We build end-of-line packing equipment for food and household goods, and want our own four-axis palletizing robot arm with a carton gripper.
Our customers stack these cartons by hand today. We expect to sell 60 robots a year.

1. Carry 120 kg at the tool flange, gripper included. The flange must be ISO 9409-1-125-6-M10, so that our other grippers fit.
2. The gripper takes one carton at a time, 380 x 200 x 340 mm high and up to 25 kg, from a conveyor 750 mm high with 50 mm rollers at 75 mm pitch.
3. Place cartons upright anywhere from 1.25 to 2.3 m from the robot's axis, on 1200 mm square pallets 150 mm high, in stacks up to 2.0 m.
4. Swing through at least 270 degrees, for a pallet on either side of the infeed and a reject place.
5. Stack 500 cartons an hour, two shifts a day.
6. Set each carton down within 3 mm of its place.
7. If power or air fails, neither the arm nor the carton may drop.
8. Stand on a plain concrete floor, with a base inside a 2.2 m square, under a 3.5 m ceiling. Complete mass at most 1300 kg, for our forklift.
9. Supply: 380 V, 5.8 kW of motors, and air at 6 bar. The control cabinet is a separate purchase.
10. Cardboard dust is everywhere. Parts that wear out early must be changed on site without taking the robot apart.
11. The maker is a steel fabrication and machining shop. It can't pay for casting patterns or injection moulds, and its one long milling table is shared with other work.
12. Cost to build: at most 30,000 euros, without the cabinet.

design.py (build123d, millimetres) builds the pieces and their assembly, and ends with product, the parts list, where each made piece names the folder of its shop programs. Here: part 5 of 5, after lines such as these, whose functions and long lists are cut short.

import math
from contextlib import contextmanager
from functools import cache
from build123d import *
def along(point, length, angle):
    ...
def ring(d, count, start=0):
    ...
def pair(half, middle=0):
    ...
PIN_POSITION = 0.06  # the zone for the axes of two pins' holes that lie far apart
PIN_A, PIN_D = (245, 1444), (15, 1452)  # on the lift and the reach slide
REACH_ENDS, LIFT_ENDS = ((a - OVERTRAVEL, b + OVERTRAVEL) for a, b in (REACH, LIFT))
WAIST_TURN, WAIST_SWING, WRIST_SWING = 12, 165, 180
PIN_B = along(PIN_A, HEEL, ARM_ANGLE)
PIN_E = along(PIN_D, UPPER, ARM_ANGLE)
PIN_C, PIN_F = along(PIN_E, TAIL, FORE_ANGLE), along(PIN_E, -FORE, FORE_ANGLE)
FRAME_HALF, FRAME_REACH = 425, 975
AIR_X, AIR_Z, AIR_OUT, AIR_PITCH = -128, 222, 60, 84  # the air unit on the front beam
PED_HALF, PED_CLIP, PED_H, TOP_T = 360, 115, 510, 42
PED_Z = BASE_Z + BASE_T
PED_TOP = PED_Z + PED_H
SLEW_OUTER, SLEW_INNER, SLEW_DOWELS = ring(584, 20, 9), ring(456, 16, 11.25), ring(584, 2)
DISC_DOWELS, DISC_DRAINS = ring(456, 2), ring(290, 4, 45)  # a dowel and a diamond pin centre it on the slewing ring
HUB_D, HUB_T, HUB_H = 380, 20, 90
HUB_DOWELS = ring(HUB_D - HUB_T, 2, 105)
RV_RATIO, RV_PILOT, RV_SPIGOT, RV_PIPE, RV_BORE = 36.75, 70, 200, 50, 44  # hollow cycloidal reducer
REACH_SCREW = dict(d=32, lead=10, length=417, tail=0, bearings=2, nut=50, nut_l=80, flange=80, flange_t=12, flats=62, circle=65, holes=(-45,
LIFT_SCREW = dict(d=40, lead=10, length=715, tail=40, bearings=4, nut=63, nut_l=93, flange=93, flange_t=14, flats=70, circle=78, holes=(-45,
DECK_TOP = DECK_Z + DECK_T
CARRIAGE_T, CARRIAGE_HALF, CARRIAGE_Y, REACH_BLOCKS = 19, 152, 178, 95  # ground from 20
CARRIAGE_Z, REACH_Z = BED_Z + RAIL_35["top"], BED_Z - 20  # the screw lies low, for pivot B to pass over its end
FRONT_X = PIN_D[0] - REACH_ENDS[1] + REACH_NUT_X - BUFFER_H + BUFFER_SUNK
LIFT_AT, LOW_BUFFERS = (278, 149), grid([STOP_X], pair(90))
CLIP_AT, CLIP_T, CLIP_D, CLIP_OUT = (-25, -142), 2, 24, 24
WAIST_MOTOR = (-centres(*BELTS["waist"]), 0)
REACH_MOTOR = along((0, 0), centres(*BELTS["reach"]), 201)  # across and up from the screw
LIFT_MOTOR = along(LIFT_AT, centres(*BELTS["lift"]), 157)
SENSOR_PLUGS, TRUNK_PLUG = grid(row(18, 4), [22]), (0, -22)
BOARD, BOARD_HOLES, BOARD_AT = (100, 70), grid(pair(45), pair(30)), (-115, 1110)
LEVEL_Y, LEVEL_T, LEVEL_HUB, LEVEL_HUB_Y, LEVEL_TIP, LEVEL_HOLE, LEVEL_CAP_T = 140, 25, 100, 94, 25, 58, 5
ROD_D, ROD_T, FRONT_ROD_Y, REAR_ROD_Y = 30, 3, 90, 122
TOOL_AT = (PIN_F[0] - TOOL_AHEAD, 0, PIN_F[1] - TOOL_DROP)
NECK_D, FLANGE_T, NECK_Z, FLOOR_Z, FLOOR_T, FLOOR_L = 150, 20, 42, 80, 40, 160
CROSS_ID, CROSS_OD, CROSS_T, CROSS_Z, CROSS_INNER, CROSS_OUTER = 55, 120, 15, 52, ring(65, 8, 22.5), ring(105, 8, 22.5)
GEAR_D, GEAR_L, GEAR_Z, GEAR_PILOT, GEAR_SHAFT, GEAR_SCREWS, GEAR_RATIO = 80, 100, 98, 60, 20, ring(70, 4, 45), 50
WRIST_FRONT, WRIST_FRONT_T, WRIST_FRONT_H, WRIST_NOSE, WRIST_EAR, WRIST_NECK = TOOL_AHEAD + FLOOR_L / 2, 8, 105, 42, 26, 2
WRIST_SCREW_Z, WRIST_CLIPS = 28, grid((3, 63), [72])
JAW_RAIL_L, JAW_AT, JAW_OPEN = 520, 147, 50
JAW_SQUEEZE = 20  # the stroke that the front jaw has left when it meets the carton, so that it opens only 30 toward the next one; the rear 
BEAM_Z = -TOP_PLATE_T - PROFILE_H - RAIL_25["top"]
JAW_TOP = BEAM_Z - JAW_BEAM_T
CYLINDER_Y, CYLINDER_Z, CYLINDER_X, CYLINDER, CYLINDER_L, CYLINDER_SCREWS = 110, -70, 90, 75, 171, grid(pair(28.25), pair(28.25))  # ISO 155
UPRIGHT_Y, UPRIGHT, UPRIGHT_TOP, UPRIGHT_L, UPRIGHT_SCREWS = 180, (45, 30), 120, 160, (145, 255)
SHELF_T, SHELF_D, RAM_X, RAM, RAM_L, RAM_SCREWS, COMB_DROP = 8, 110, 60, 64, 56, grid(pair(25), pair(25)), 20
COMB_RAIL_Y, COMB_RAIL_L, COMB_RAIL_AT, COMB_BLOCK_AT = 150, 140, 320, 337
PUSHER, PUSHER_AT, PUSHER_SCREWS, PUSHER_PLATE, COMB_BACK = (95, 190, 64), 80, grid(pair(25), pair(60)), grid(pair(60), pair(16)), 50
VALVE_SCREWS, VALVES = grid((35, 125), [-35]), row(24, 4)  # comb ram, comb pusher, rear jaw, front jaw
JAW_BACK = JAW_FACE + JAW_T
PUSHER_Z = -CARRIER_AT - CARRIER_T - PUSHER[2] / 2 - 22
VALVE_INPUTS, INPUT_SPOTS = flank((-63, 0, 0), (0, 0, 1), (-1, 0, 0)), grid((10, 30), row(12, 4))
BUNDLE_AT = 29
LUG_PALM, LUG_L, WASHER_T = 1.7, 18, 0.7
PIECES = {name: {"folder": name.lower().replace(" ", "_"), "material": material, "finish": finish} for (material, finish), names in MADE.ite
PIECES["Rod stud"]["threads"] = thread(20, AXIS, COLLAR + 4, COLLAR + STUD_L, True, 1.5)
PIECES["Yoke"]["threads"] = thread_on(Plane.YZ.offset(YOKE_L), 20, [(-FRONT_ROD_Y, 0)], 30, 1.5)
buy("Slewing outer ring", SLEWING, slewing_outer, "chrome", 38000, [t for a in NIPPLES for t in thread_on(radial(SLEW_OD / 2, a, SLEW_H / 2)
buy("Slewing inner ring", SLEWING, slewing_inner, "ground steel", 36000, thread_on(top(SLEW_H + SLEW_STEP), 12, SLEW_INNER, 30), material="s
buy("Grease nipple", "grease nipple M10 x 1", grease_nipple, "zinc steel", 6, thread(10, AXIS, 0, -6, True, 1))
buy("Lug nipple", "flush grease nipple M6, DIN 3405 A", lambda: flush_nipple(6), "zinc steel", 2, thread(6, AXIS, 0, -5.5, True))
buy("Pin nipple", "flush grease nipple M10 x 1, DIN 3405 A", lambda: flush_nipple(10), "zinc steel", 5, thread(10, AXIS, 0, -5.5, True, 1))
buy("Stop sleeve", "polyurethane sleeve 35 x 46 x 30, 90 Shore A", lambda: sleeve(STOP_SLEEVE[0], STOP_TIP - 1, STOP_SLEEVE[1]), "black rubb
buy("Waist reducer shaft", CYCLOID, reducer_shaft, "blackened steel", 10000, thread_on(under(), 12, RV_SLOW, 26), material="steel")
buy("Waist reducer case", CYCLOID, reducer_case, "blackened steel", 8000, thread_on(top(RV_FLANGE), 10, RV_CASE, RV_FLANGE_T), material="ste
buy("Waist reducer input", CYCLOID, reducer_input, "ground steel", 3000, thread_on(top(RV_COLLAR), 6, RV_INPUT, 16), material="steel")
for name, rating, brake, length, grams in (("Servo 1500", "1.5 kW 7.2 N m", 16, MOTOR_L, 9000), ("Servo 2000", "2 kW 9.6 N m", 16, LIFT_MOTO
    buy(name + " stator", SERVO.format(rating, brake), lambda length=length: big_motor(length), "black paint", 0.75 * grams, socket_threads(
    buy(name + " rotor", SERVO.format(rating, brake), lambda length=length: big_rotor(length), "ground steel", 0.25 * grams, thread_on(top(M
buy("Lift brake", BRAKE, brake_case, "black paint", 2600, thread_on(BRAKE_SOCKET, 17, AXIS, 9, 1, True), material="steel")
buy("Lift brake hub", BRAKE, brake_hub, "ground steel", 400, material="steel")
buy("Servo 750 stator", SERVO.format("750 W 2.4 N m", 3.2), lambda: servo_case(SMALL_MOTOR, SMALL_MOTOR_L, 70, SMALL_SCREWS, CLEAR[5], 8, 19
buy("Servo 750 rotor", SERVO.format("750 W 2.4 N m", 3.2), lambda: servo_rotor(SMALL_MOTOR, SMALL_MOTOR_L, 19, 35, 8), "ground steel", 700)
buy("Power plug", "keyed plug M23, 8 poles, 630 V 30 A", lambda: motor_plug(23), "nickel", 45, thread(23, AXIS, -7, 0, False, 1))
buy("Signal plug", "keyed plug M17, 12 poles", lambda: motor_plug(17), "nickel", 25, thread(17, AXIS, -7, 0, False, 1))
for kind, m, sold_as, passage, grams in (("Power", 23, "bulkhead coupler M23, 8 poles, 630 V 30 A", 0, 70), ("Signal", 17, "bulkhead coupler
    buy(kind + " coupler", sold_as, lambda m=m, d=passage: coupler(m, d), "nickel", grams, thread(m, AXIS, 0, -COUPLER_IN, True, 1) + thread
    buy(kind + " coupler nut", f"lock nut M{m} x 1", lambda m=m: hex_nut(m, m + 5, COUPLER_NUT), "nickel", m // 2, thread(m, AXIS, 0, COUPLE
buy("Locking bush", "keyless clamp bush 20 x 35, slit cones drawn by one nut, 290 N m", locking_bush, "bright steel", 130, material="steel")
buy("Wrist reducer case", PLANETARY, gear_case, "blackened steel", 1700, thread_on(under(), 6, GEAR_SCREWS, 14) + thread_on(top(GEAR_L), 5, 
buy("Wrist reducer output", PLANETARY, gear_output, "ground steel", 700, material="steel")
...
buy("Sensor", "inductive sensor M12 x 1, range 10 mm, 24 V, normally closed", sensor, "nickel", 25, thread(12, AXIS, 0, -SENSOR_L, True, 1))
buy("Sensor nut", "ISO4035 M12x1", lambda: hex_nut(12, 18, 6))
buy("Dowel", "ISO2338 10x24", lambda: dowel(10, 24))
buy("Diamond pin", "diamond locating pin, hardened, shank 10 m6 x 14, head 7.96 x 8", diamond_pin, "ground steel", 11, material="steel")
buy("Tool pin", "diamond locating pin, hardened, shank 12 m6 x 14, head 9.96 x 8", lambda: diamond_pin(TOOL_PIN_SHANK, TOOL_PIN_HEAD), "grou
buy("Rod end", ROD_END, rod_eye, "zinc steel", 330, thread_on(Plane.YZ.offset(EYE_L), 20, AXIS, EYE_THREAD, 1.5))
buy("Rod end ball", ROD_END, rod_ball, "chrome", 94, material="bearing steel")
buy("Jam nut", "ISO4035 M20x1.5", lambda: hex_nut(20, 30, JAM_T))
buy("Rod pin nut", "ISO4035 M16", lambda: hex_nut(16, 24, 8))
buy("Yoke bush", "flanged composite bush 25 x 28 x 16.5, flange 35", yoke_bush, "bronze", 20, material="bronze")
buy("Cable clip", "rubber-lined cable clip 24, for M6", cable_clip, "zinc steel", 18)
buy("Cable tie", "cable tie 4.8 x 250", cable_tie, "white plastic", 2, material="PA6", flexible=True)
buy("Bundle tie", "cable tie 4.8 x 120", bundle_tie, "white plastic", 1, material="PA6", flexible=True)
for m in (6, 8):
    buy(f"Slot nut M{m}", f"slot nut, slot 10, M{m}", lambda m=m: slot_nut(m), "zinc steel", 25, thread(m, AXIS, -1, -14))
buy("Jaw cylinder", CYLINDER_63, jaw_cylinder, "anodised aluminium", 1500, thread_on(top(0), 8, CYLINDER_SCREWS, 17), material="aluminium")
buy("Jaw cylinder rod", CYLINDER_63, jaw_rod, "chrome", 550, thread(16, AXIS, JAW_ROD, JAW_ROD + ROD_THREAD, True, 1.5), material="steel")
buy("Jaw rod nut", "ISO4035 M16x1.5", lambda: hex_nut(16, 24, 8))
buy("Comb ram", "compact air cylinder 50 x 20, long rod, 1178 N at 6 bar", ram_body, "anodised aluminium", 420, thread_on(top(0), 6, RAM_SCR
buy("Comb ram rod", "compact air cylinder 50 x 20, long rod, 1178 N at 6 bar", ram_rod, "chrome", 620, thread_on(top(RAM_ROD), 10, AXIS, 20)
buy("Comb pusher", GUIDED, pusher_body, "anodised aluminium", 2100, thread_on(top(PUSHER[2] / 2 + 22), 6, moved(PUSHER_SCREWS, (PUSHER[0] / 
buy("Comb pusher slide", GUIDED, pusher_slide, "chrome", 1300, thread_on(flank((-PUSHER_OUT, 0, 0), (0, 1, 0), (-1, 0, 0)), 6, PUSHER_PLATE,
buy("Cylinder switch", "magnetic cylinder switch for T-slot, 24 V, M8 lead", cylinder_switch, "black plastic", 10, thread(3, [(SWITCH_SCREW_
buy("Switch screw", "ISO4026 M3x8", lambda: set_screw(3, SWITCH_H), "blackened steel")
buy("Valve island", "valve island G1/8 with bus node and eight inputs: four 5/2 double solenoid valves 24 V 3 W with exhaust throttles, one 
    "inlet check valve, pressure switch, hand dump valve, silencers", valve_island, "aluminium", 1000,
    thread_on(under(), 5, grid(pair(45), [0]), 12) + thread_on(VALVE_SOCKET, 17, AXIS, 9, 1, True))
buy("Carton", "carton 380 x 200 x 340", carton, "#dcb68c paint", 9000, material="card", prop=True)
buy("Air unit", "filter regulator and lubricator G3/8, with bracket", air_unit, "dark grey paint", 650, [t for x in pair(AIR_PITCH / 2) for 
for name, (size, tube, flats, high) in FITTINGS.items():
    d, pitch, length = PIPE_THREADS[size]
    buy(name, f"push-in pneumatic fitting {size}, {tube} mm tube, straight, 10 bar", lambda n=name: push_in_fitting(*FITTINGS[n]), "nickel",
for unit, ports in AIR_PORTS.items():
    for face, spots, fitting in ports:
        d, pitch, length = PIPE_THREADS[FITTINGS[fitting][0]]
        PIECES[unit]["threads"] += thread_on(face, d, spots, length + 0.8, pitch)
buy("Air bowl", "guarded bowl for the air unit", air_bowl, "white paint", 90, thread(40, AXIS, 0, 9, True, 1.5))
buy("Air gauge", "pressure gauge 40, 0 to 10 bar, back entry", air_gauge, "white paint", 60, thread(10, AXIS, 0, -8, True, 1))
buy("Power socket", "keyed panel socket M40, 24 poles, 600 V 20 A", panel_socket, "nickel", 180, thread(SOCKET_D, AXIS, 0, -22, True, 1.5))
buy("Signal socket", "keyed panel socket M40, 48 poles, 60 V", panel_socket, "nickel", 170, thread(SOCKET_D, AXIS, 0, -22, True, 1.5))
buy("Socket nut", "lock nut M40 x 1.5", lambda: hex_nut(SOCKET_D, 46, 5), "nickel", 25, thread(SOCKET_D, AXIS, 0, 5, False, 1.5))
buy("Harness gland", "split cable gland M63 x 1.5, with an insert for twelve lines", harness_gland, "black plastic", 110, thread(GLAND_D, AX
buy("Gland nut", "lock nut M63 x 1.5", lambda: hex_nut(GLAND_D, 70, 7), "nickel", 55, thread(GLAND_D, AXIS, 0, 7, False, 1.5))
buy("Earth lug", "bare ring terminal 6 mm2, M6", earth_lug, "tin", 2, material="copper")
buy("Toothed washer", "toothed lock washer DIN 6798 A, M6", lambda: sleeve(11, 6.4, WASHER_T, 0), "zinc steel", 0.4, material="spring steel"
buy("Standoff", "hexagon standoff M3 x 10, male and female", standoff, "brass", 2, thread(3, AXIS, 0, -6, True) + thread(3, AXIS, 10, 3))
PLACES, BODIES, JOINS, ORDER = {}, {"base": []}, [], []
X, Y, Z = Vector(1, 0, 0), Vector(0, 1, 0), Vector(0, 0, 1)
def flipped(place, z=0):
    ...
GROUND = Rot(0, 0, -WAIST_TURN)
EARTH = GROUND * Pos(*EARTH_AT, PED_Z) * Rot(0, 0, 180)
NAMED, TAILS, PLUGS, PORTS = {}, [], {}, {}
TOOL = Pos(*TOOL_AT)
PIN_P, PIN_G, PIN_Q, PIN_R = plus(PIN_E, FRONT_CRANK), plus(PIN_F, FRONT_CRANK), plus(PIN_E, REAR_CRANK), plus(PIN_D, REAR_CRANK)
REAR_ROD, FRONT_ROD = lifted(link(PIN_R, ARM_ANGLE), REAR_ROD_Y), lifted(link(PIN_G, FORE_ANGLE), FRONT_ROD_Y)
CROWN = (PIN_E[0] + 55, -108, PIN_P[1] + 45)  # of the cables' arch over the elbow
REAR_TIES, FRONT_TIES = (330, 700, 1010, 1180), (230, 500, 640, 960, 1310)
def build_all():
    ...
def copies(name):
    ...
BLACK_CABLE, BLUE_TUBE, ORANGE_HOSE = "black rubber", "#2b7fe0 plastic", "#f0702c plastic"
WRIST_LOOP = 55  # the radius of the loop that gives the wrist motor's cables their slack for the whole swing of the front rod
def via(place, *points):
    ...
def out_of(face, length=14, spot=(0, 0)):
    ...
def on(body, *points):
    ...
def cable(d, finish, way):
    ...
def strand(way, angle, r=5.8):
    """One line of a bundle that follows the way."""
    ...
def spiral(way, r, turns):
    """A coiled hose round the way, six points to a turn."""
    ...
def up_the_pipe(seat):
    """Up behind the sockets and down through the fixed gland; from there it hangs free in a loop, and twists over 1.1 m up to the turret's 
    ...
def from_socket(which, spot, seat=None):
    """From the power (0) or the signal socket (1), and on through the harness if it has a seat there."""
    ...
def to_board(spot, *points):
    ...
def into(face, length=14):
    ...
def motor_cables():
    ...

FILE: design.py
def sensor_cables():
    waist = [[(-150, 60, 570), (-85, 190, 460)], [(45, -100, 620), (-45, -50, 550), (-72, 90, 480), (-64, 210, 444)], [(55, 92, 610), (-20, 105, 535), (-52, 200, 452)]]
    lines = [cable(4, BLACK_CABLE, on("base", *out_of(flipped(tail), 40), *via(GROUND, *points)) + from_socket(1, spot)[::-1]) for tail, points, spot in zip(TAILS, waist, ring(7, 3))]
    slides = [  # reach front, reach rear, lift bottom, lift top
        (3, [(-280, 205, 1240), (-220, 208, 1215), (-162, 196, 1192)]),
        (2, [(-72, 202, 1234), (-100, 202, 1204)]),
        (0, [(100, 172, 1150), (0, 175, 1175), (-58, 182, 1184)]),
        (1, [(118, 184, 1604), (100, 232, 1550), (100, 244, 1330), (92, 232, 1250), (50, 186, 1232), (-40, 180, 1208), (-90, 186, 1192)]),
    ]
    for tail, (plug, points) in zip(TAILS[len(waist):], slides):
        spot = SENSOR_PLUGS[plug]
        lines.append(cable(4, BLACK_CABLE, on("turret", *out_of(flipped(tail), 10)) + to_board(spot, *points, (BOARD_AT[0] - spot[0], 188, BOARD_AT[1] + spot[1] + 22))))
    trunk = to_board(TRUNK_PLUG, (-34, 30, 1066), (-75, 88, 1074), (-170, 98, 1074), (-222, 118, 1078), (-230, 162, 1080), (-190, 200, 1084), (-135, 200, 1087))
    return lines + [cable(6, BLACK_CABLE, from_socket(1, ring(24, 7)[5], 4) + trunk)]


def arm_cables():
    """Power, encoder, valve bus and air for the wrist: up to the couplers, from there a slack loop to the reach carriage, then along both levelling rods."""
    clip = Vector(PIN_D[0] + CLIP_AT[0], CLIP_AT[1] - CLIP_OUT, CARRIAGE_Z + CARRIAGE_T + CLIP_D / 2 + 2 * CLIP_T)
    way = (on("turret", (62, -285, 1262), (20, -305, 1350))
           + on("reach carriage", (-90, -295, 1400), (-140, -235, 1400), (-105, -176, 1386), clip - 20 * X, clip + 20 * X, (90, -172, 1400), (175, -172, 1462), (222, -168, 1560))
           + on("rear rod", *via(REAR_ROD, (150, -BUNDLE_AT - 8, 16), *[(x, -BUNDLE_AT, 0) for x in REAR_TIES]), (PIN_Q[0] + 48, -116, PIN_Q[1] + 5))
           + on("level plate", (PIN_Q[0] - 10, -112, PIN_Q[1] + 84), Vector(CROWN) + 15 * X, Vector(CROWN) - 15 * X, (PIN_P[0] + 20, -98, PIN_P[1] + 48))
           + on("front rod", (PIN_P[0] - 50, -92, PIN_P[1] + 20), *via(FRONT_ROD, *[(x, BUNDLE_AT, 0) for x in (*FRONT_TIES[::-1], 205)])))
    outlet = out_of(PORTS["air"][1])[:1] + via(GROUND, (10, -FRAME_HALF - AIR_OUT, AIR_Z), (130, -492, 178), (172, -482, 85), (150, -430, 40), (110, -345, 48), (70, -130, 160), (60, 130, 260), (25, 265, 370), (5, 288, 490))
    feeds = [  # from the pedestal to each coupler
        from_socket(0, ring(17, 4)[3], 9) + on("turret", (14, -16, 1100), (40, -40, 1148)),
        from_socket(1, ring(24, 7)[3], 10) + on("turret", (42, -10, 1090), (88, -42, 1148)),
        from_socket(1, ring(24, 7)[4], 8) + on("turret", (42, -26, 1072), (88, -50, 1103)),
        on("base", *outlet) + up_the_pipe(7) + on("turret", (14, -36, 1075), (42, -72, 1104)),
    ]
    lines, risers = [], []
    for (d, finish, angle), feed, (inner, outer) in zip(((8, BLACK_CABLE, 0), (7, BLACK_CABLE, 270), (6, BLACK_CABLE, 180), (8, BLUE_TUBE, 90)), feeds, PLUGS["arm"]):
        lines.append(cable(d, finish, feed + on("turret", *into(inner))))
        x, _, z = outer.position
        risers.append(on("turret", *out_of(outer, 20), ((x + 75) / 2, -250 - (1160 - z) / 3, z + 28)) + strand(way, angle))
    for k, d in enumerate((8, 7)):
        plug = PLUGS["wrist"][k]
        r = WRIST_LOOP + 6 * (1 - k)
        turn = [plug.position + Vector(*along((-14, r), r, a), up) for a, up in ((90, 24), (135, 11), (180, 3), (225, 0))]
        over = via(TOOL, (38 - 4 * k, -66, 474 - 3 * k), (2 - 6 * k, -5, 448), (-22 - 8 * k, 68, 404))
        lines.append(cable(d, BLACK_CABLE, risers[k] + on("front rod", *over[:2]) + on("wrist", over[2], *turn, *into(plug))))

    def loop(aside):
        """Down the wrist's front through one clip, and up through the other."""
        x, z, (a, b) = -FLOOR_L / 2 - WRIST_FRONT_T - CLIP_D / 2 - 2 * CLIP_T, FLOOR_Z + WRIST_CLIPS[0][1], (-u - CLIP_OUT for u, _ in WRIST_CLIPS)
        turn = [(x, *along(((a + b) / 2, z - 50), (a - b) / 2 + aside, -45 * k)) for k in range(5)]
        return (on("front rod", *via(TOOL, (25, -96 + aside, 480)))
                + on("wrist", *via(TOOL, (-50, -92 + aside, 472), (-100, -70 + aside, 405), (x, a - 10 + aside, 300), (x, a + aside, z + 40), (x, a + aside, z), *turn, (x, b - aside, z), (x, b - aside, z + 40))))

    arch = on("wrist", *via(TOOL, (-128, -76, 280), (-156, -42, 358), (-150, -2, 434), (-98, 32, 474), (-38, 84, 462), (12, 148, 414), (100, 172, 342), (190, 166, 243), (228, 124, 160)))
    blue = risers[3] + loop(5)
    inlet = out_of(PORTS["air"][0], 35) + via(GROUND, (-390, -488, 250), (-520, -490, 232), (-700, -490, 140), (-790, -470, 30), (-860, -440, 6))
    return lines + [
        cable(6, BLACK_CABLE, risers[2] + loop(-5) + arch + on("tool", *into(PLUGS["valves"], 30))),
        cable(8, BLUE_TUBE, blue),
        # the push-in union that joins the spiral hose to the tube is left out
        cable(8, ORANGE_HOSE, blue[-1:] + on("wrist", *via(TOOL, (-116, -96, 240))) + spiral(arch, 24, 11)[2:-3] + on("tool", *via(TOOL, (272, 140, 150), (280, 128, 95)), *into(PORTS["valves"][-1], 25))),
        cable(10, ORANGE_HOSE, on("base", *inlet)),
    ]


def switch_cables():
    """From each of the eight cylinder switches to its input on the valve island."""
    lines = []
    for k in (0, 1):
        start = lambda unit, body: on(body, *out_of(PLUGS[unit][k], 8))
        ways = [
            start("rear jaw", "tool") + on("tool", *via(TOOL, (76 - 40 * k, -120 + 28 * k, -116), (102 - 12 * k, -88 + 22 * k, -124), (140, -56 + 8 * k, -118), (205, -40 + 6 * k, -60 - 10 * k))),
            start("front jaw", "tool") + on("tool", *via(TOOL, (35 + 35 * k, 92 + 24 * k, -118), (95 + 10 * k, 45 + 30 * k, -132), (160, -10 + 8 * k, -130), (215, -34 + 6 * k, -92 - 10 * k))),
            start("ram", "rear jaw") + on("rear jaw", *via(TOOL, (220, 2 - 16 * k, -192))) + on("tool", *via(TOOL, (258, -52 - 6 * k, -130), (284, -56 - 6 * k, -60 + 10 * k))),
            start("pusher", "comb carrier") + on("comb carrier", *via(TOOL, (304, 6 - 12 * k, -556), (330, 6 - 12 * k, -520), (318, 4 - 12 * k, -450)))
            + on("rear jaw", *via(TOOL, (270, -6 - 8 * k, -360), (254, -12 - 8 * k, -250))) + on("tool", *via(TOOL, (272, -34 - 6 * k, -130), (280, -40 - 6 * k, -82 + 10 * k))),
        ]
        for way, spot in zip(ways, [INPUT_SPOTS[n] for n in (4 + k, 6 + k, 1 - k, 3 - k)]):
            lines.append(cable(3, BLACK_CABLE, way + on("tool", *via(PLUGS["inputs"], (*spot, 26), (*spot, 10), (*spot, 0)))))
    return lines


def clamp_tubes():
    """Two tubes from each valve to its cylinder."""
    lines, ram, pusher = [], JAW_TOP - UPRIGHT_TOP + SHELF_T, JAW_TOP + PUSHER_Z
    for k in (0, 1):
        start = lambda valve, straight, *points: on("tool", *out_of(PORTS["valves"][2 * valve + k], straight), *via(TOOL, *points))
        end = lambda unit: into(PORTS[unit][k], 10)
        z, x = ram + 12 + 32 * k, JAW_BACK + RAM_X
        lines.append(start(0, 20, (250 + 14 * k, 5, -155)) + on("rear jaw", *via(TOOL, (x + 20 + 12 * k, -88 - 10 * k, z + 62 - 16 * k), (x + 3, -94, z + 14)), *end("ram")))
        x, y = JAW_BACK + PUSHER_AT + 22 + 50 * k, PUSHER[1] / 2
        lines.append(start(1, 20, (266 + 15 * k, 110, -165)) + on("rear jaw", *via(TOOL, (235 + 13 * k, 70, -235), (232 + 13 * k, 75, -290)))
                     + on("comb carrier", *via(TOOL, (300 + 12 * k, 155, -400), (312 + 12 * k, 172, -470), (x + 22, y + 70, pusher)), *end("pusher")))
        for valve, body, s in ((2, "rear jaw", -1), (3, "front jaw", 1)):
            x, y, z = PORTS[body][k].position.X - TOOL_AT[0], 80 + VALVES[valve], -114 - 9 * k
            lane = s * (4 if x > 0 else 14)
            way = [(241 + 19 * k, y - 1, z + 8 + 2 * k), (220 + 16 * k, y - 8, z), (188, y - 42, z + 4), (150, lane + 20, -90 - 12 * (x < 0)), (x + 42, lane, CYLINDER_Z - 3), (x + 10, s * 24, CYLINDER_Z)]
            lines.append(start(valve, 7, *way) + on("tool", *end(body)))
    return [cable(6, BLUE_TUBE, way) for way in lines]


def earth_wire():
    socket = from_socket(0, (0, 0))
    way = via(GROUND, (70, 255, PED_Z + 110), (90, 300, PED_Z + 30)) + via(EARTH, (LUG_L + 20, 0, 3.5), (LUG_L, 0, 2.75))
    return [cable(5, "#9cc22a plastic", socket + on("base", *way))]


def cables():
    return motor_cables() + sensor_cables() + arm_cables() + switch_cables() + clamp_tubes() + earth_wire()


if __name__ == "__main__":
    build_all()
    assembly = Compound(children=[
        *copies("Frame post"),  # Frame post
        *copies("Air beam"),  # Air beam
        *copies("Inner beam"),  # Inner beam
        *copies("Outer beam"),  # Outer beam
        *copies("End beam"),  # End beam
        *copies("Frame foot"),  # Frame foot
        *copies("Sole plate"),  # Sole plate
        *copies("Frame pad"),  # Frame pad
        *copies("Base plate"),  # Base plate
        *copies("Pedestal wall"),  # Pedestal wall
        *copies("Top plate"),  # Top plate
        *copies("Stop block"),  # Stop block
        *copies("Stop cheek"),  # Stop cheek
        *copies("Stop bar"),  # Stop bar
        *copies("Stop sleeve"),  # Stop sleeve
        *copies("Screw M10x35"),  # Screw M10x35
        *copies("Sensor"),  # Sensor
        *copies("Sensor nut"),  # Sensor nut
        *copies("Earth lug"),  # Earth lug
        *copies("Toothed washer"),  # Toothed washer
        *copies("Button screw M6x12"),  # Button screw M6x12
        *copies("Dowel"),  # Dowel
        *copies("Flex plate"),  # Flex plate
        *copies("Screw M10x50"),  # Screw M10x50
        *copies("Harness bracket"),  # Harness bracket
        *copies("Harness gland"),  # Harness gland
        *copies("Gland nut"),  # Gland nut
        *copies("Screw M8x20"),  # Screw M8x20
        *copies("Slewing outer ring"),  # Slewing outer ring
        *copies("Slewing inner ring"),  # Slewing inner ring
        *copies("Screw M16x90"),  # Screw M16x90
        *copies("Grease nipple"),  # Grease nipple
        *copies("Washer M20"),  # Washer M20
        *copies("Screw M20x55"),  # Screw M20x55
        *copies("Turntable"),  # Turntable
        *copies("Turntable hub"),  # Turntable hub
        *copies("Waist reducer shaft"),  # Waist reducer shaft
        *copies("Waist reducer case"),  # Waist reducer case
        *copies("Waist reducer input"),  # Waist reducer input
        *copies("Screw M10x45"),  # Screw M10x45
        *copies("Stop dog"),  # Stop dog
        *copies("Screw M16x45"),  # Screw M16x45
        *copies("Zone cam"),  # Zone cam
        *copies("Sunk screw M5x16"),  # Sunk screw M5x16
        *copies("Screw M12x50"),  # Screw M12x50
        *copies("Screw M12x30"),  # Screw M12x30
        *copies("Waist pulley"),  # Waist pulley
        *copies("Screw M6x25"),  # Screw M6x25
        *copies("Deck"),  # Deck
        *copies("Front plate"),  # Front plate
        *copies("Coupler web"),  # Coupler web
        *copies("End lug"),  # End lug
        *copies("Column"),  # Column
        *copies("Rail pad"),  # Rail pad
        *copies("Column tie"),  # Column tie
        *copies("Rail bed"),  # Rail bed
        *copies("Column brace"),  # Column brace
        *copies("Column gusset"),  # Column gusset
        *copies("Column cap"),  # Column cap
        *copies("Long outrigger"),  # Long outrigger
        *copies("Short outrigger"),  # Short outrigger
        *copies("Side web"),  # Side web
        *copies("Sensor tab"),  # Sensor tab
        *copies("Steady shelf"),  # Steady shelf
        *copies("Lift screw"),  # Lift screw
        *copies("Lift nut"),  # Lift nut
        *copies("Lift nut block"),  # Lift nut block
        *copies("Screw M8x25"),  # Screw M8x25
        *copies("Lift bearing housing"),  # Lift bearing housing
        *copies("Thrust bearing outer ring"),  # Thrust bearing outer ring
        *copies("Thrust bearing inner ring"),  # Thrust bearing inner ring
        *copies("Bearing cover"),  # Bearing cover
        *copies("Screw M10x25"),  # Screw M10x25
        *copies("Bearing lock nut"),  # Bearing lock nut
        *copies("Shaft key"),  # Shaft key
        *copies("Lift pulley"),  # Lift pulley
        *copies("Set screw"),  # Set screw
        *copies("End washer"),  # End washer
        *copies("Lift motor plate"),  # Lift motor plate
        *copies("Servo 2000 stator"),  # Servo 2000 stator
        *copies("Servo 2000 rotor"),  # Servo 2000 rotor
        *copies("Power plug"),  # Power plug
        *copies("Signal plug"),  # Signal plug
        *copies("Motor pulley"),  # Motor pulley
        *copies("Lift belt"),  # Lift belt
        *copies("Sunk screw M10x35"),  # Sunk screw M10x35
        *copies("Motor plate"),  # Motor plate
        *copies("Servo 1500 stator"),  # Servo 1500 stator
        *copies("Servo 1500 rotor"),  # Servo 1500 rotor
        *copies("Waist belt"),  # Waist belt
        *copies("Belt hatch"),  # Belt hatch
        *copies("Power coupler"),  # Power coupler
        *copies("Power coupler nut"),  # Power coupler nut
        *copies("Signal coupler"),  # Signal coupler
        *copies("Signal coupler nut"),  # Signal coupler nut
        *copies("Air coupler"),  # Air coupler
        *copies("Air coupler nut"),  # Air coupler nut
        *copies("Standoff"),  # Standoff
        *copies("Sensor board"),  # Sensor board
        *copies("Screw M3x6"),  # Screw M3x6
        *copies("Reach rail"),  # Reach rail
        *copies("Screw M8x30"),  # Screw M8x30
        *copies("Reach block"),  # Reach block
        *copies("Buffer"),  # Buffer
        *copies("Reach screw"),  # Reach screw
        *copies("Reach nut"),  # Reach nut
        *copies("Reach nut block"),  # Reach nut block
        *copies("Reach bearing housing"),  # Reach bearing housing
        *copies("Reach pulley"),  # Reach pulley
        *copies("Reach belt"),  # Reach belt
        *copies("End plate"),  # End plate
        *copies("Washer M10"),  # Washer M10
        *copies("Floating bearing outer ring"),  # Floating bearing outer ring
        *copies("Floating bearing inner ring"),  # Floating bearing inner ring
        *copies("Circlip"),  # Circlip
        *copies("Lift rail"),  # Lift rail
        *copies("Lift block"),  # Lift block
        *copies("Screw steady"),  # Screw steady
        *copies("Lift brake"),  # Lift brake
        *copies("Lift brake hub"),  # Lift brake hub
        *copies("Screw M5x65"),  # Screw M5x65
        *copies("Lift stop"),  # Lift stop
        *copies("Screw M12x100"),  # Screw M12x100
        *copies("Reach carriage"),  # Reach carriage
        *copies("Diamond pin"),  # Diamond pin
        *copies("Foot lug"),  # Foot lug
        *copies("Lug nipple"),  # Lug nipple
        *copies("Seal spacer"),  # Seal spacer
        *copies("Taper cup"),  # Taper cup
        *copies("Taper cone"),  # Taper cone
        *copies("Pivot seal"),  # Pivot seal
        *copies("Screw M12x25"),  # Screw M12x25
        *copies("Rod horn"),  # Rod horn
        *copies("Rear rod"),  # Rear rod
        *copies("Rod stud"),  # Rod stud
        *copies("Jam nut"),  # Jam nut
        *copies("Rod end"),  # Rod end
        *copies("Rod end ball"),  # Rod end ball
        *copies("Cable tie"),  # Cable tie
        *copies("Rod spacer"),  # Rod spacer
        *copies("Rod pin"),  # Rod pin
        *copies("Rod pin nut"),  # Rod pin nut
        *copies("Cable clip"),  # Cable clip
        *copies("Rear arm tube"),  # Rear arm tube
        *copies("Tube plug"),  # Tube plug
        *copies("Heel cheek"),  # Heel cheek
        *copies("Arm fork"),  # Arm fork
        *copies("Lift tongue"),  # Lift tongue
        *copies("Preload sleeve"),  # Preload sleeve
        *copies("Shim"),  # Shim
        *copies("Pivot pin"),  # Pivot pin
        *copies("Pin nipple"),  # Pin nipple
        *copies("Pin cap"),  # Pin cap
        *copies("Sunk screw M8x30"),  # Sunk screw M8x30
        *copies("Link side"),  # Link side
        *copies("Pivot boss"),  # Pivot boss
        *copies("Lift carriage"),  # Lift carriage
        *copies("Screw M12x45"),  # Screw M12x45
        *copies("Front arm tube"),  # Front arm tube
        *copies("Elbow fork"),  # Elbow fork
        *copies("Foot pin"),  # Foot pin
        *copies("Forearm side"),  # Forearm side
        *copies("Forearm back"),  # Forearm back
        *copies("Forearm belly"),  # Forearm belly
        *copies("Elbow pin"),  # Elbow pin
        *copies("Wrist floor"),  # Wrist floor
        *copies("Wrist reducer case"),  # Wrist reducer case
        *copies("Wrist reducer output"),  # Wrist reducer output
        *copies("Wrist reducer input"),  # Wrist reducer input
        *copies("Wrist neck"),  # Wrist neck
        *copies("Wrist bearing outer ring"),  # Wrist bearing outer ring
        *copies("Wrist bearing inner ring"),  # Wrist bearing inner ring
        *copies("Screw M5x20"),  # Screw M5x20
        *copies("Wrist seal"),  # Wrist seal
        *copies("Wrist flange"),  # Wrist flange
        *copies("Screw M5x30"),  # Screw M5x30
        *copies("Screw M6x45"),  # Screw M6x45
        *copies("Locking bush"),  # Locking bush
        *copies("Servo 750 stator"),  # Servo 750 stator
        *copies("Servo 750 rotor"),  # Servo 750 rotor
        *copies("Left wrist side"),  # Left wrist side
        *copies("Right wrist side"),  # Right wrist side
        *copies("Wrist front"),  # Wrist front
        *copies("Screw M6x20"),  # Screw M6x20
        *copies("Button screw M6x10"),  # Button screw M6x10
        *copies("Elbow spacer"),  # Elbow spacer
        *copies("Front rod"),  # Front rod
        *copies("Yoke"),  # Yoke
        *copies("Yoke bush"),  # Yoke bush
        *copies("Long rod spacer"),  # Long rod spacer
        *copies("Yoke pin"),  # Yoke pin
        *copies("Washer M16"),  # Washer M16
        *copies("Level hub"),  # Level hub
        *copies("Level bearing outer ring"),  # Level bearing outer ring
        *copies("Level bearing inner ring"),  # Level bearing inner ring
        *copies("Level plate"),  # Level plate
        *copies("Level cover"),  # Level cover
        *copies("Sunk screw M6x45"),  # Sunk screw M6x45
        *copies("Elbow cap"),  # Elbow cap
        *copies("Sunk screw M8x50"),  # Sunk screw M8x50
        *copies("Middle rod pin"),  # Middle rod pin
        *copies("Long rod pin"),  # Long rod pin
        *copies("Bundle tie"),  # Bundle tie
        *copies("Clamp plate"),  # Clamp plate
        *copies("Cylinder mount"),  # Cylinder mount
        *copies("Jaw cylinder"),  # Jaw cylinder
        *copies("Jaw cylinder rod"),  # Jaw cylinder rod
        *copies("Cylinder fitting"),  # Cylinder fitting
        *copies("Cylinder switch"),  # Cylinder switch
        *copies("Switch screw"),  # Switch screw
        *copies("Screw M8x35"),  # Screw M8x35
        *copies("Jaw lug"),  # Jaw lug
        *copies("Jaw rod nut"),  # Jaw rod nut
        *copies("Sunk screw M8x25"),  # Sunk screw M8x25
        *copies("Tool disc"),  # Tool disc
        *copies("Tool pin"),  # Tool pin
        *copies("Screw M6x30"),  # Screw M6x30
        *copies("Clamp profile"),  # Clamp profile
        *copies("Slot nut M8"),  # Slot nut M8
        *copies("Slot nut M6"),  # Slot nut M6
        *copies("Jaw rail"),  # Jaw rail
        *copies("Jaw block"),  # Jaw block
        *copies("Bright screw M8x20"),  # Bright screw M8x20
        *copies("Profile cap"),  # Profile cap
        *copies("Button screw M8x20"),  # Button screw M8x20
        *copies("Valve plate"),  # Valve plate
        *copies("Valve island"),  # Valve island
        *copies("Tube fitting"),  # Tube fitting
        *copies("Supply fitting"),  # Supply fitting
        *copies("Button screw M5x12"),  # Button screw M5x12
        *copies("Jaw beam"),  # Jaw beam
        *copies("Jaw gusset"),  # Jaw gusset
        *copies("Rear jaw"),  # Rear jaw
        *copies("Jaw upright"),  # Jaw upright
        *copies("Sunk screw M6x25"),  # Sunk screw M6x25
        *copies("Comb rail"),  # Comb rail
        *copies("Screw M4x16"),  # Screw M4x16
        *copies("Comb block"),  # Comb block
        *copies("Comb carrier"),  # Comb carrier
        *copies("Comb pusher"),  # Comb pusher
        *copies("Comb pusher slide"),  # Comb pusher slide
        *copies("Screw M6x16"),  # Screw M6x16
        *copies("Comb"),  # Comb
        *copies("Button screw M6x16"),  # Button screw M6x16
        *copies("Screw M4x10"),  # Screw M4x10
        *copies("Ram shelf"),  # Ram shelf
        *copies("Comb ram"),  # Comb ram
        *copies("Comb ram rod"),  # Comb ram rod
        *copies("Screw M10x20"),  # Screw M10x20
        *copies("Jaw pad"),  # Jaw pad
        *copies("Front jaw"),  # Front jaw
        *copies("Carton"),  # Carton
        *copies("Left shell"),  # Left shell
        *copies("Shell hanger"),  # Shell hanger
        *copies("Right shell"),  # Right shell
        *copies("Panel"),  # Panel
        *copies("Socket panel"),  # Socket panel
        *copies("Power socket"),  # Power socket
        *copies("Socket nut"),  # Socket nut
        *copies("Signal socket"),  # Signal socket
        *copies("Air unit"),  # Air unit
        *copies("Inlet fitting"),  # Inlet fitting
        *copies("Outlet fitting"),  # Outlet fitting
        *copies("Air bowl"),  # Air bowl
        *copies("Air gauge"),  # Air gauge
    ])

    def hinge(name, on, moves, at, axis, span=None):
        return {"name": name, "type": "hinge", "on": on, "moves": moves, "at": list(at), "axis": list(axis), **({"range": list(span)} if span else {})}

    def slide(name, on, moves, at, axis, span):
        return {"name": name, "type": "slide", "on": on, "moves": moves, "at": list(at), "axis": list(axis), "range": list(span)}

    def xz(pin, y=0):
        return [pin[0], y, pin[1]]

    def in_tool(x, y, z):
        return list(TOOL.position + Vector(x, y, z))

    product = {
        "name": "Four-axis palletizing robot, 120 kg, with carton clamp",
        "yearly": 60,

        "pieces": PIECES,
        "bodies": BODIES,
        "joins": JOINS,  # screws are of class 10.9 or 12.9, set with thread locker
        # Low and close in, the clamp would meet the floor frame: the controller's zone limit keeps it out of there.
        # The slides' ranges run from buffer to buffer, and the controller's limits lie 3 mm inside them; beyond, both slides have their buffers' whole stroke free at once.
        # The waist's dog meets its stop at 167.7 degrees.
        "joints": [
            hinge("waist", "base", "turret", (0, 0, PED_TOP), Z, (-WAIST_SWING - WAIST_TURN, WAIST_SWING - WAIST_TURN)),
            slide("reach", "turret", "reach carriage", xz(PIN_D), -X, REACH_ENDS),
            slide("lift", "turret", "lift carriage", xz(PIN_A), -Z, LIFT_ENDS),
            hinge("pivot D", "reach carriage", "front arm", xz(PIN_D), Y),
            hinge("pivot A", "lift carriage", "rear arm", xz(PIN_A), Y),
            hinge("pivot B", "rear arm", "short link", xz(PIN_B), Y),
            hinge("pivot E", "front arm", "forearm", xz(PIN_E), Y),
            hinge("pivot F", "forearm", "wrist", xz(PIN_F), Y),
            hinge("level pivot", "front arm", "level plate", xz(PIN_E, -LEVEL_Y), Y),
            hinge("rear rod pivot", "reach carriage", "rear rod", xz(PIN_R, -REAR_ROD_Y), Y),
            hinge("front rod pivot", "wrist", "front rod", xz(PIN_G), Y),
            hinge("wrist", "wrist", "tool", in_tool(0, 0, CROSS_Z), Z, pair(WRIST_SWING)),
            hinge("waist input", "turret", "waist input", (0, 0, PED_TOP + 100), Z),
            hinge("waist rotor", "turret", "waist rotor", (*WAIST_MOTOR, DECK_TOP), Z),
            hinge("reach screw", "turret", "reach screw", (FRONT_X, 0, REACH_Z), X),
            hinge("reach rotor", "turret", "reach rotor", (FRONT_X, REACH_MOTOR[0], REACH_Z + REACH_MOTOR[1]), X),
            hinge("lift screw", "turret", "lift screw", (*LIFT_AT, DECK_TOP), Z),
            hinge("lift rotor", "turret", "lift rotor", (*LIFT_MOTOR, DECK_TOP), Z),
            hinge("wrist rotor", "wrist", "wrist rotor", in_tool(0, 0, GEAR_Z + GEAR_L), Z),
            slide("rear jaw", "tool", "rear jaw", in_tool(JAW_AT, 0, BEAM_Z), X, (0, JAW_OPEN)),
            slide("front jaw", "tool", "front jaw", in_tool(-JAW_AT, 0, BEAM_Z), -X, (0, JAW_OPEN - JAW_SQUEEZE)),  # without the carton it closes 20 further
            slide("comb drop", "rear jaw", "comb carrier", in_tool(JAW_BACK, 0, JAW_TOP - COMB_BLOCK_AT), -Z, (0, COMB_DROP)),
            slide("comb", "comb carrier", "comb", in_tool(JAW_BACK + PUSHER_AT, 0, JAW_TOP + PUSHER_Z), X, (0, COMB_BACK)),
        ],
        "loops": [
            {"between": ["short link", "front arm"], "at": xz(PIN_D), "axis": [0, 1, 0]},
            {"between": ["forearm", "rear arm"], "at": xz(PIN_C), "axis": [0, 1, 0]},
            {"between": ["rear rod", "level plate"], "at": xz(PIN_Q, -REAR_ROD_Y), "axis": [0, 1, 0]},
            {"between": ["front rod", "level plate"], "at": xz(PIN_P, -FRONT_ROD_Y), "axis": [0, 1, 0]},
        ],
        "stops": [
            {"joint": "reach", "at": REACH_ENDS[0], "between": ["Reach nut block-1", NAMED["reach stops"][0]]},
            {"joint": "reach", "at": REACH_ENDS[1], "between": ["Reach nut block-1", NAMED["reach stops"][1]]},
            {"joint": "lift", "at": LIFT_ENDS[0], "between": ["Lift carriage-1", NAMED["lift stops"][0]]},
            {"joint": "lift", "at": LIFT_ENDS[1], "between": ["Lift carriage-1", NAMED["lift stops"][1]]},
        ],
        "couples": [
            {"follows": "waist input", "drive": "waist", "ratio": RV_RATIO, "between": ["Waist reducer input-1", "Waist reducer shaft-1"], "unit": True},
            {"follows": "waist rotor", "drive": "waist input", "between": [NAMED["waist pulley"], "Waist pulley-1"], "belt": "Waist belt-1"},
            {"follows": "reach screw", "drive": "reach", "ratio": 360 / REACH_SCREW["lead"], "between": ["Reach screw-1", "Reach nut-1"], "unit": True},
            {"follows": "reach rotor", "drive": "reach screw", "between": [NAMED["reach pulley"], NAMED["reach wheel"]], "belt": "Reach belt-1"},
            {"follows": "lift screw", "drive": "lift", "ratio": 360 / LIFT_SCREW["lead"], "between": ["Lift screw-1", "Lift nut-1"], "unit": True},
            {"follows": "lift rotor", "drive": "lift screw", "between": [NAMED["lift pulley"], NAMED["lift wheel"]], "belt": "Lift belt-1"},
            {"follows": "wrist rotor", "drive": "wrist", "ratio": GEAR_RATIO, "between": ["Wrist reducer input-1", "Wrist reducer output-1"], "unit": True},
        ],
        # Waist 7.2 N m x 4 x 36.75, reach 7.2 N m x 44 / 28 on lead 10, lift 9.6 N m x 72 / 28 on lead 10, wrist 2.4 N m x 50, less their losses.
        # The rated forces hold up to 2000 rpm at the motor; top speed is for light loads, and the controller slows each move to suit the load it is told.
        # The drives limit the peaks to what belt, screw bearings and gearbox bear. The reach brake holds 16 kN, the lift motor's 26 kN, the lift screw's own 20 kN.
        # The rear jaw closes on its end stop at 6 bar, where its cylinder locks; the front one, regulated to 3.5 bar, presses the carton against it with 980 N.
        # On its rubber pads this clamp holds a carton of 30 kg twice over, in a full swing at full reach while the waist brakes; the 120 kg are the flange's rating.
        "drives": [
            {"joint": "waist", "by": NAMED["waist motor"], "rated": 840, "peak": 2500, "speed": 120, "brake": True},
            {"joint": "reach", "by": NAMED["reach motor"], "rated": 6400, "peak": 19000, "speed": 333, "brake": True},
            {"joint": "lift", "by": NAMED["lift motor"], "rated": 13900, "peak": 28000, "speed": 255, "brake": True},
            {"joint": "wrist", "by": NAMED["wrist motor"], "rated": 110, "peak": 175, "speed": 300, "brake": True},
            {"joint": "rear jaw", "by": NAMED["rear jaw"], "rated": 1680, "peak": 1870, "speed": 200},
            {"joint": "front jaw", "by": NAMED["front jaw"], "rated": 980, "peak": 1090, "speed": 200},
            {"joint": "comb drop", "by": ["Comb ram-1", "Comb ram rod-1"], "rated": 990, "peak": 1178, "speed": 150},
            {"joint": "comb", "by": ["Comb pusher-1", "Comb pusher slide-1"], "rated": 630, "peak": 754, "speed": 200},
        ],
        "tools": [{"on": "Tool disc-1", "at": in_tool(0, 0, 0), "payload_kg": 120}],
        # The cabinet is left out: it holds the breakers, the four servo drives, the controller, the fused 24 V supply and the safety relay,
        # through which its stop button and the door of the fence remove the drives' torque and close the brakes.
        # Power socket, 380 V AC from the drives, and 24 V 1 A for each brake; one cable a motor, 4 x 1.5 mm2 with a brake pair:
        #   waist 1.5 kW 4 A (12 peak), reach 1.5 kW 4 A (12 peak), lift 2 kW 5.5 A (11 peak); 4 x 0.75 mm2 to the wrist, 750 W 2 A (4 peak).
        # The socket's earth pole has a wire and a screw of its own in the pedestal; turret and wrist are earthed by the motor cables' earth cores.
        # Signal socket, 5 V 0.2 A from each drive: one shielded cable to each of the four encoders.
        # Signal socket, 24 V 1.1 A from the safety relay and 5 V from the controller: one cable to the lift screw's brake and its encoder. The motor's brake alone stops
        #   the lift, in 0.15 s and with 17 kN on the nut; the screw's brake follows 0.5 s later, by an off-delay contact whose 24 V are buffered against power loss.
        #   It closes at once only if its encoder and the motor's part by a tenth of a turn, as when the belt jumps or breaks.
        # Signal socket, 24 V 2 A from the controller: the waist's home sensor and its two zone sensors (three inputs); the sensor board, 0.1 A, with the four
        #   zone sensors of reach and lift (four inputs). A zone begins a braking distance before the end of travel and lasts to the stop; in it the allowed speed falls
        #   toward the end, and an axis that is faster trips the safety relay. The waist's zones begin 82 degrees before its stop; with 120 kg at full reach it stops in 75.
        # The valve island, 0.6 A, hangs on one bus cable: eight outputs, the eight cylinder switches and its pressure switch.
        #   The arm moves off only when pressure, jaws and comb are reported right.
        # Air, 6 bar: orange hose to the air unit, blue tube through waist and arm, spiral hose past the wrist, valve island, cylinders.
        # The valves stay as they were set and the check valve keeps the air, so the clamp holds on when power or air fails, until that air has leaked away; the dump valve frees it by hand.
        # The lines through the waist are rated for torsion of 180 degrees a metre, and twist 145 between their two glands. Each ends in a plug on the turret, so the waist's belt is changed over them.
        "cables": cables(),
        "tolerances": {name: {"features": [{"at": [*spot, z], "position": PIN_POSITION} for spot in spots]} for name, spots, z in (
            ("Top plate", SLEW_DOWELS, TOP_T - 4), ("Turntable", DISC_DOWELS, 4), ("Turntable hub", HUB_DOWELS, HUB_H - 4), ("Deck", HUB_DOWELS, 4))},
        "order": ORDER,
        "show": [
            {"move": {"lift": 130, "reach": 10}, "seconds": 0.8},
            {"move": {"waist": -100, "wrist": 100, "reach": 170}, "seconds": 1.7},
            {"move": {"lift": -110}, "seconds": 1.45},
            {"move": {"comb drop": 15, "comb": COMB_BACK}, "seconds": 0.35},
            {"move": {"comb drop": 0, "rear jaw": 30, "front jaw": 30}, "seconds": 0.3},
            {"move": {"rear jaw": 0, "front jaw": 0, "comb": 0}, "seconds": 0.4},
            {"move": {"lift": 40}, "seconds": 0.9},
            {"move": {"waist": 0, "wrist": 0, "reach": 0, "lift": 0}, "seconds": 1.7},
        ],
        "spec": {
            "grams": 850000 + 190000 + 45000,
            "volts": 380,
            "watts": 5800,
            "loads": [{"on": "Tool disc-1", "newtons": 1180, "way": [0, 0, -1], "at": in_tool(0, 0, 0)}],
            "mates": [["Wrist flange-1", "PCD 125"]],
        },
    }
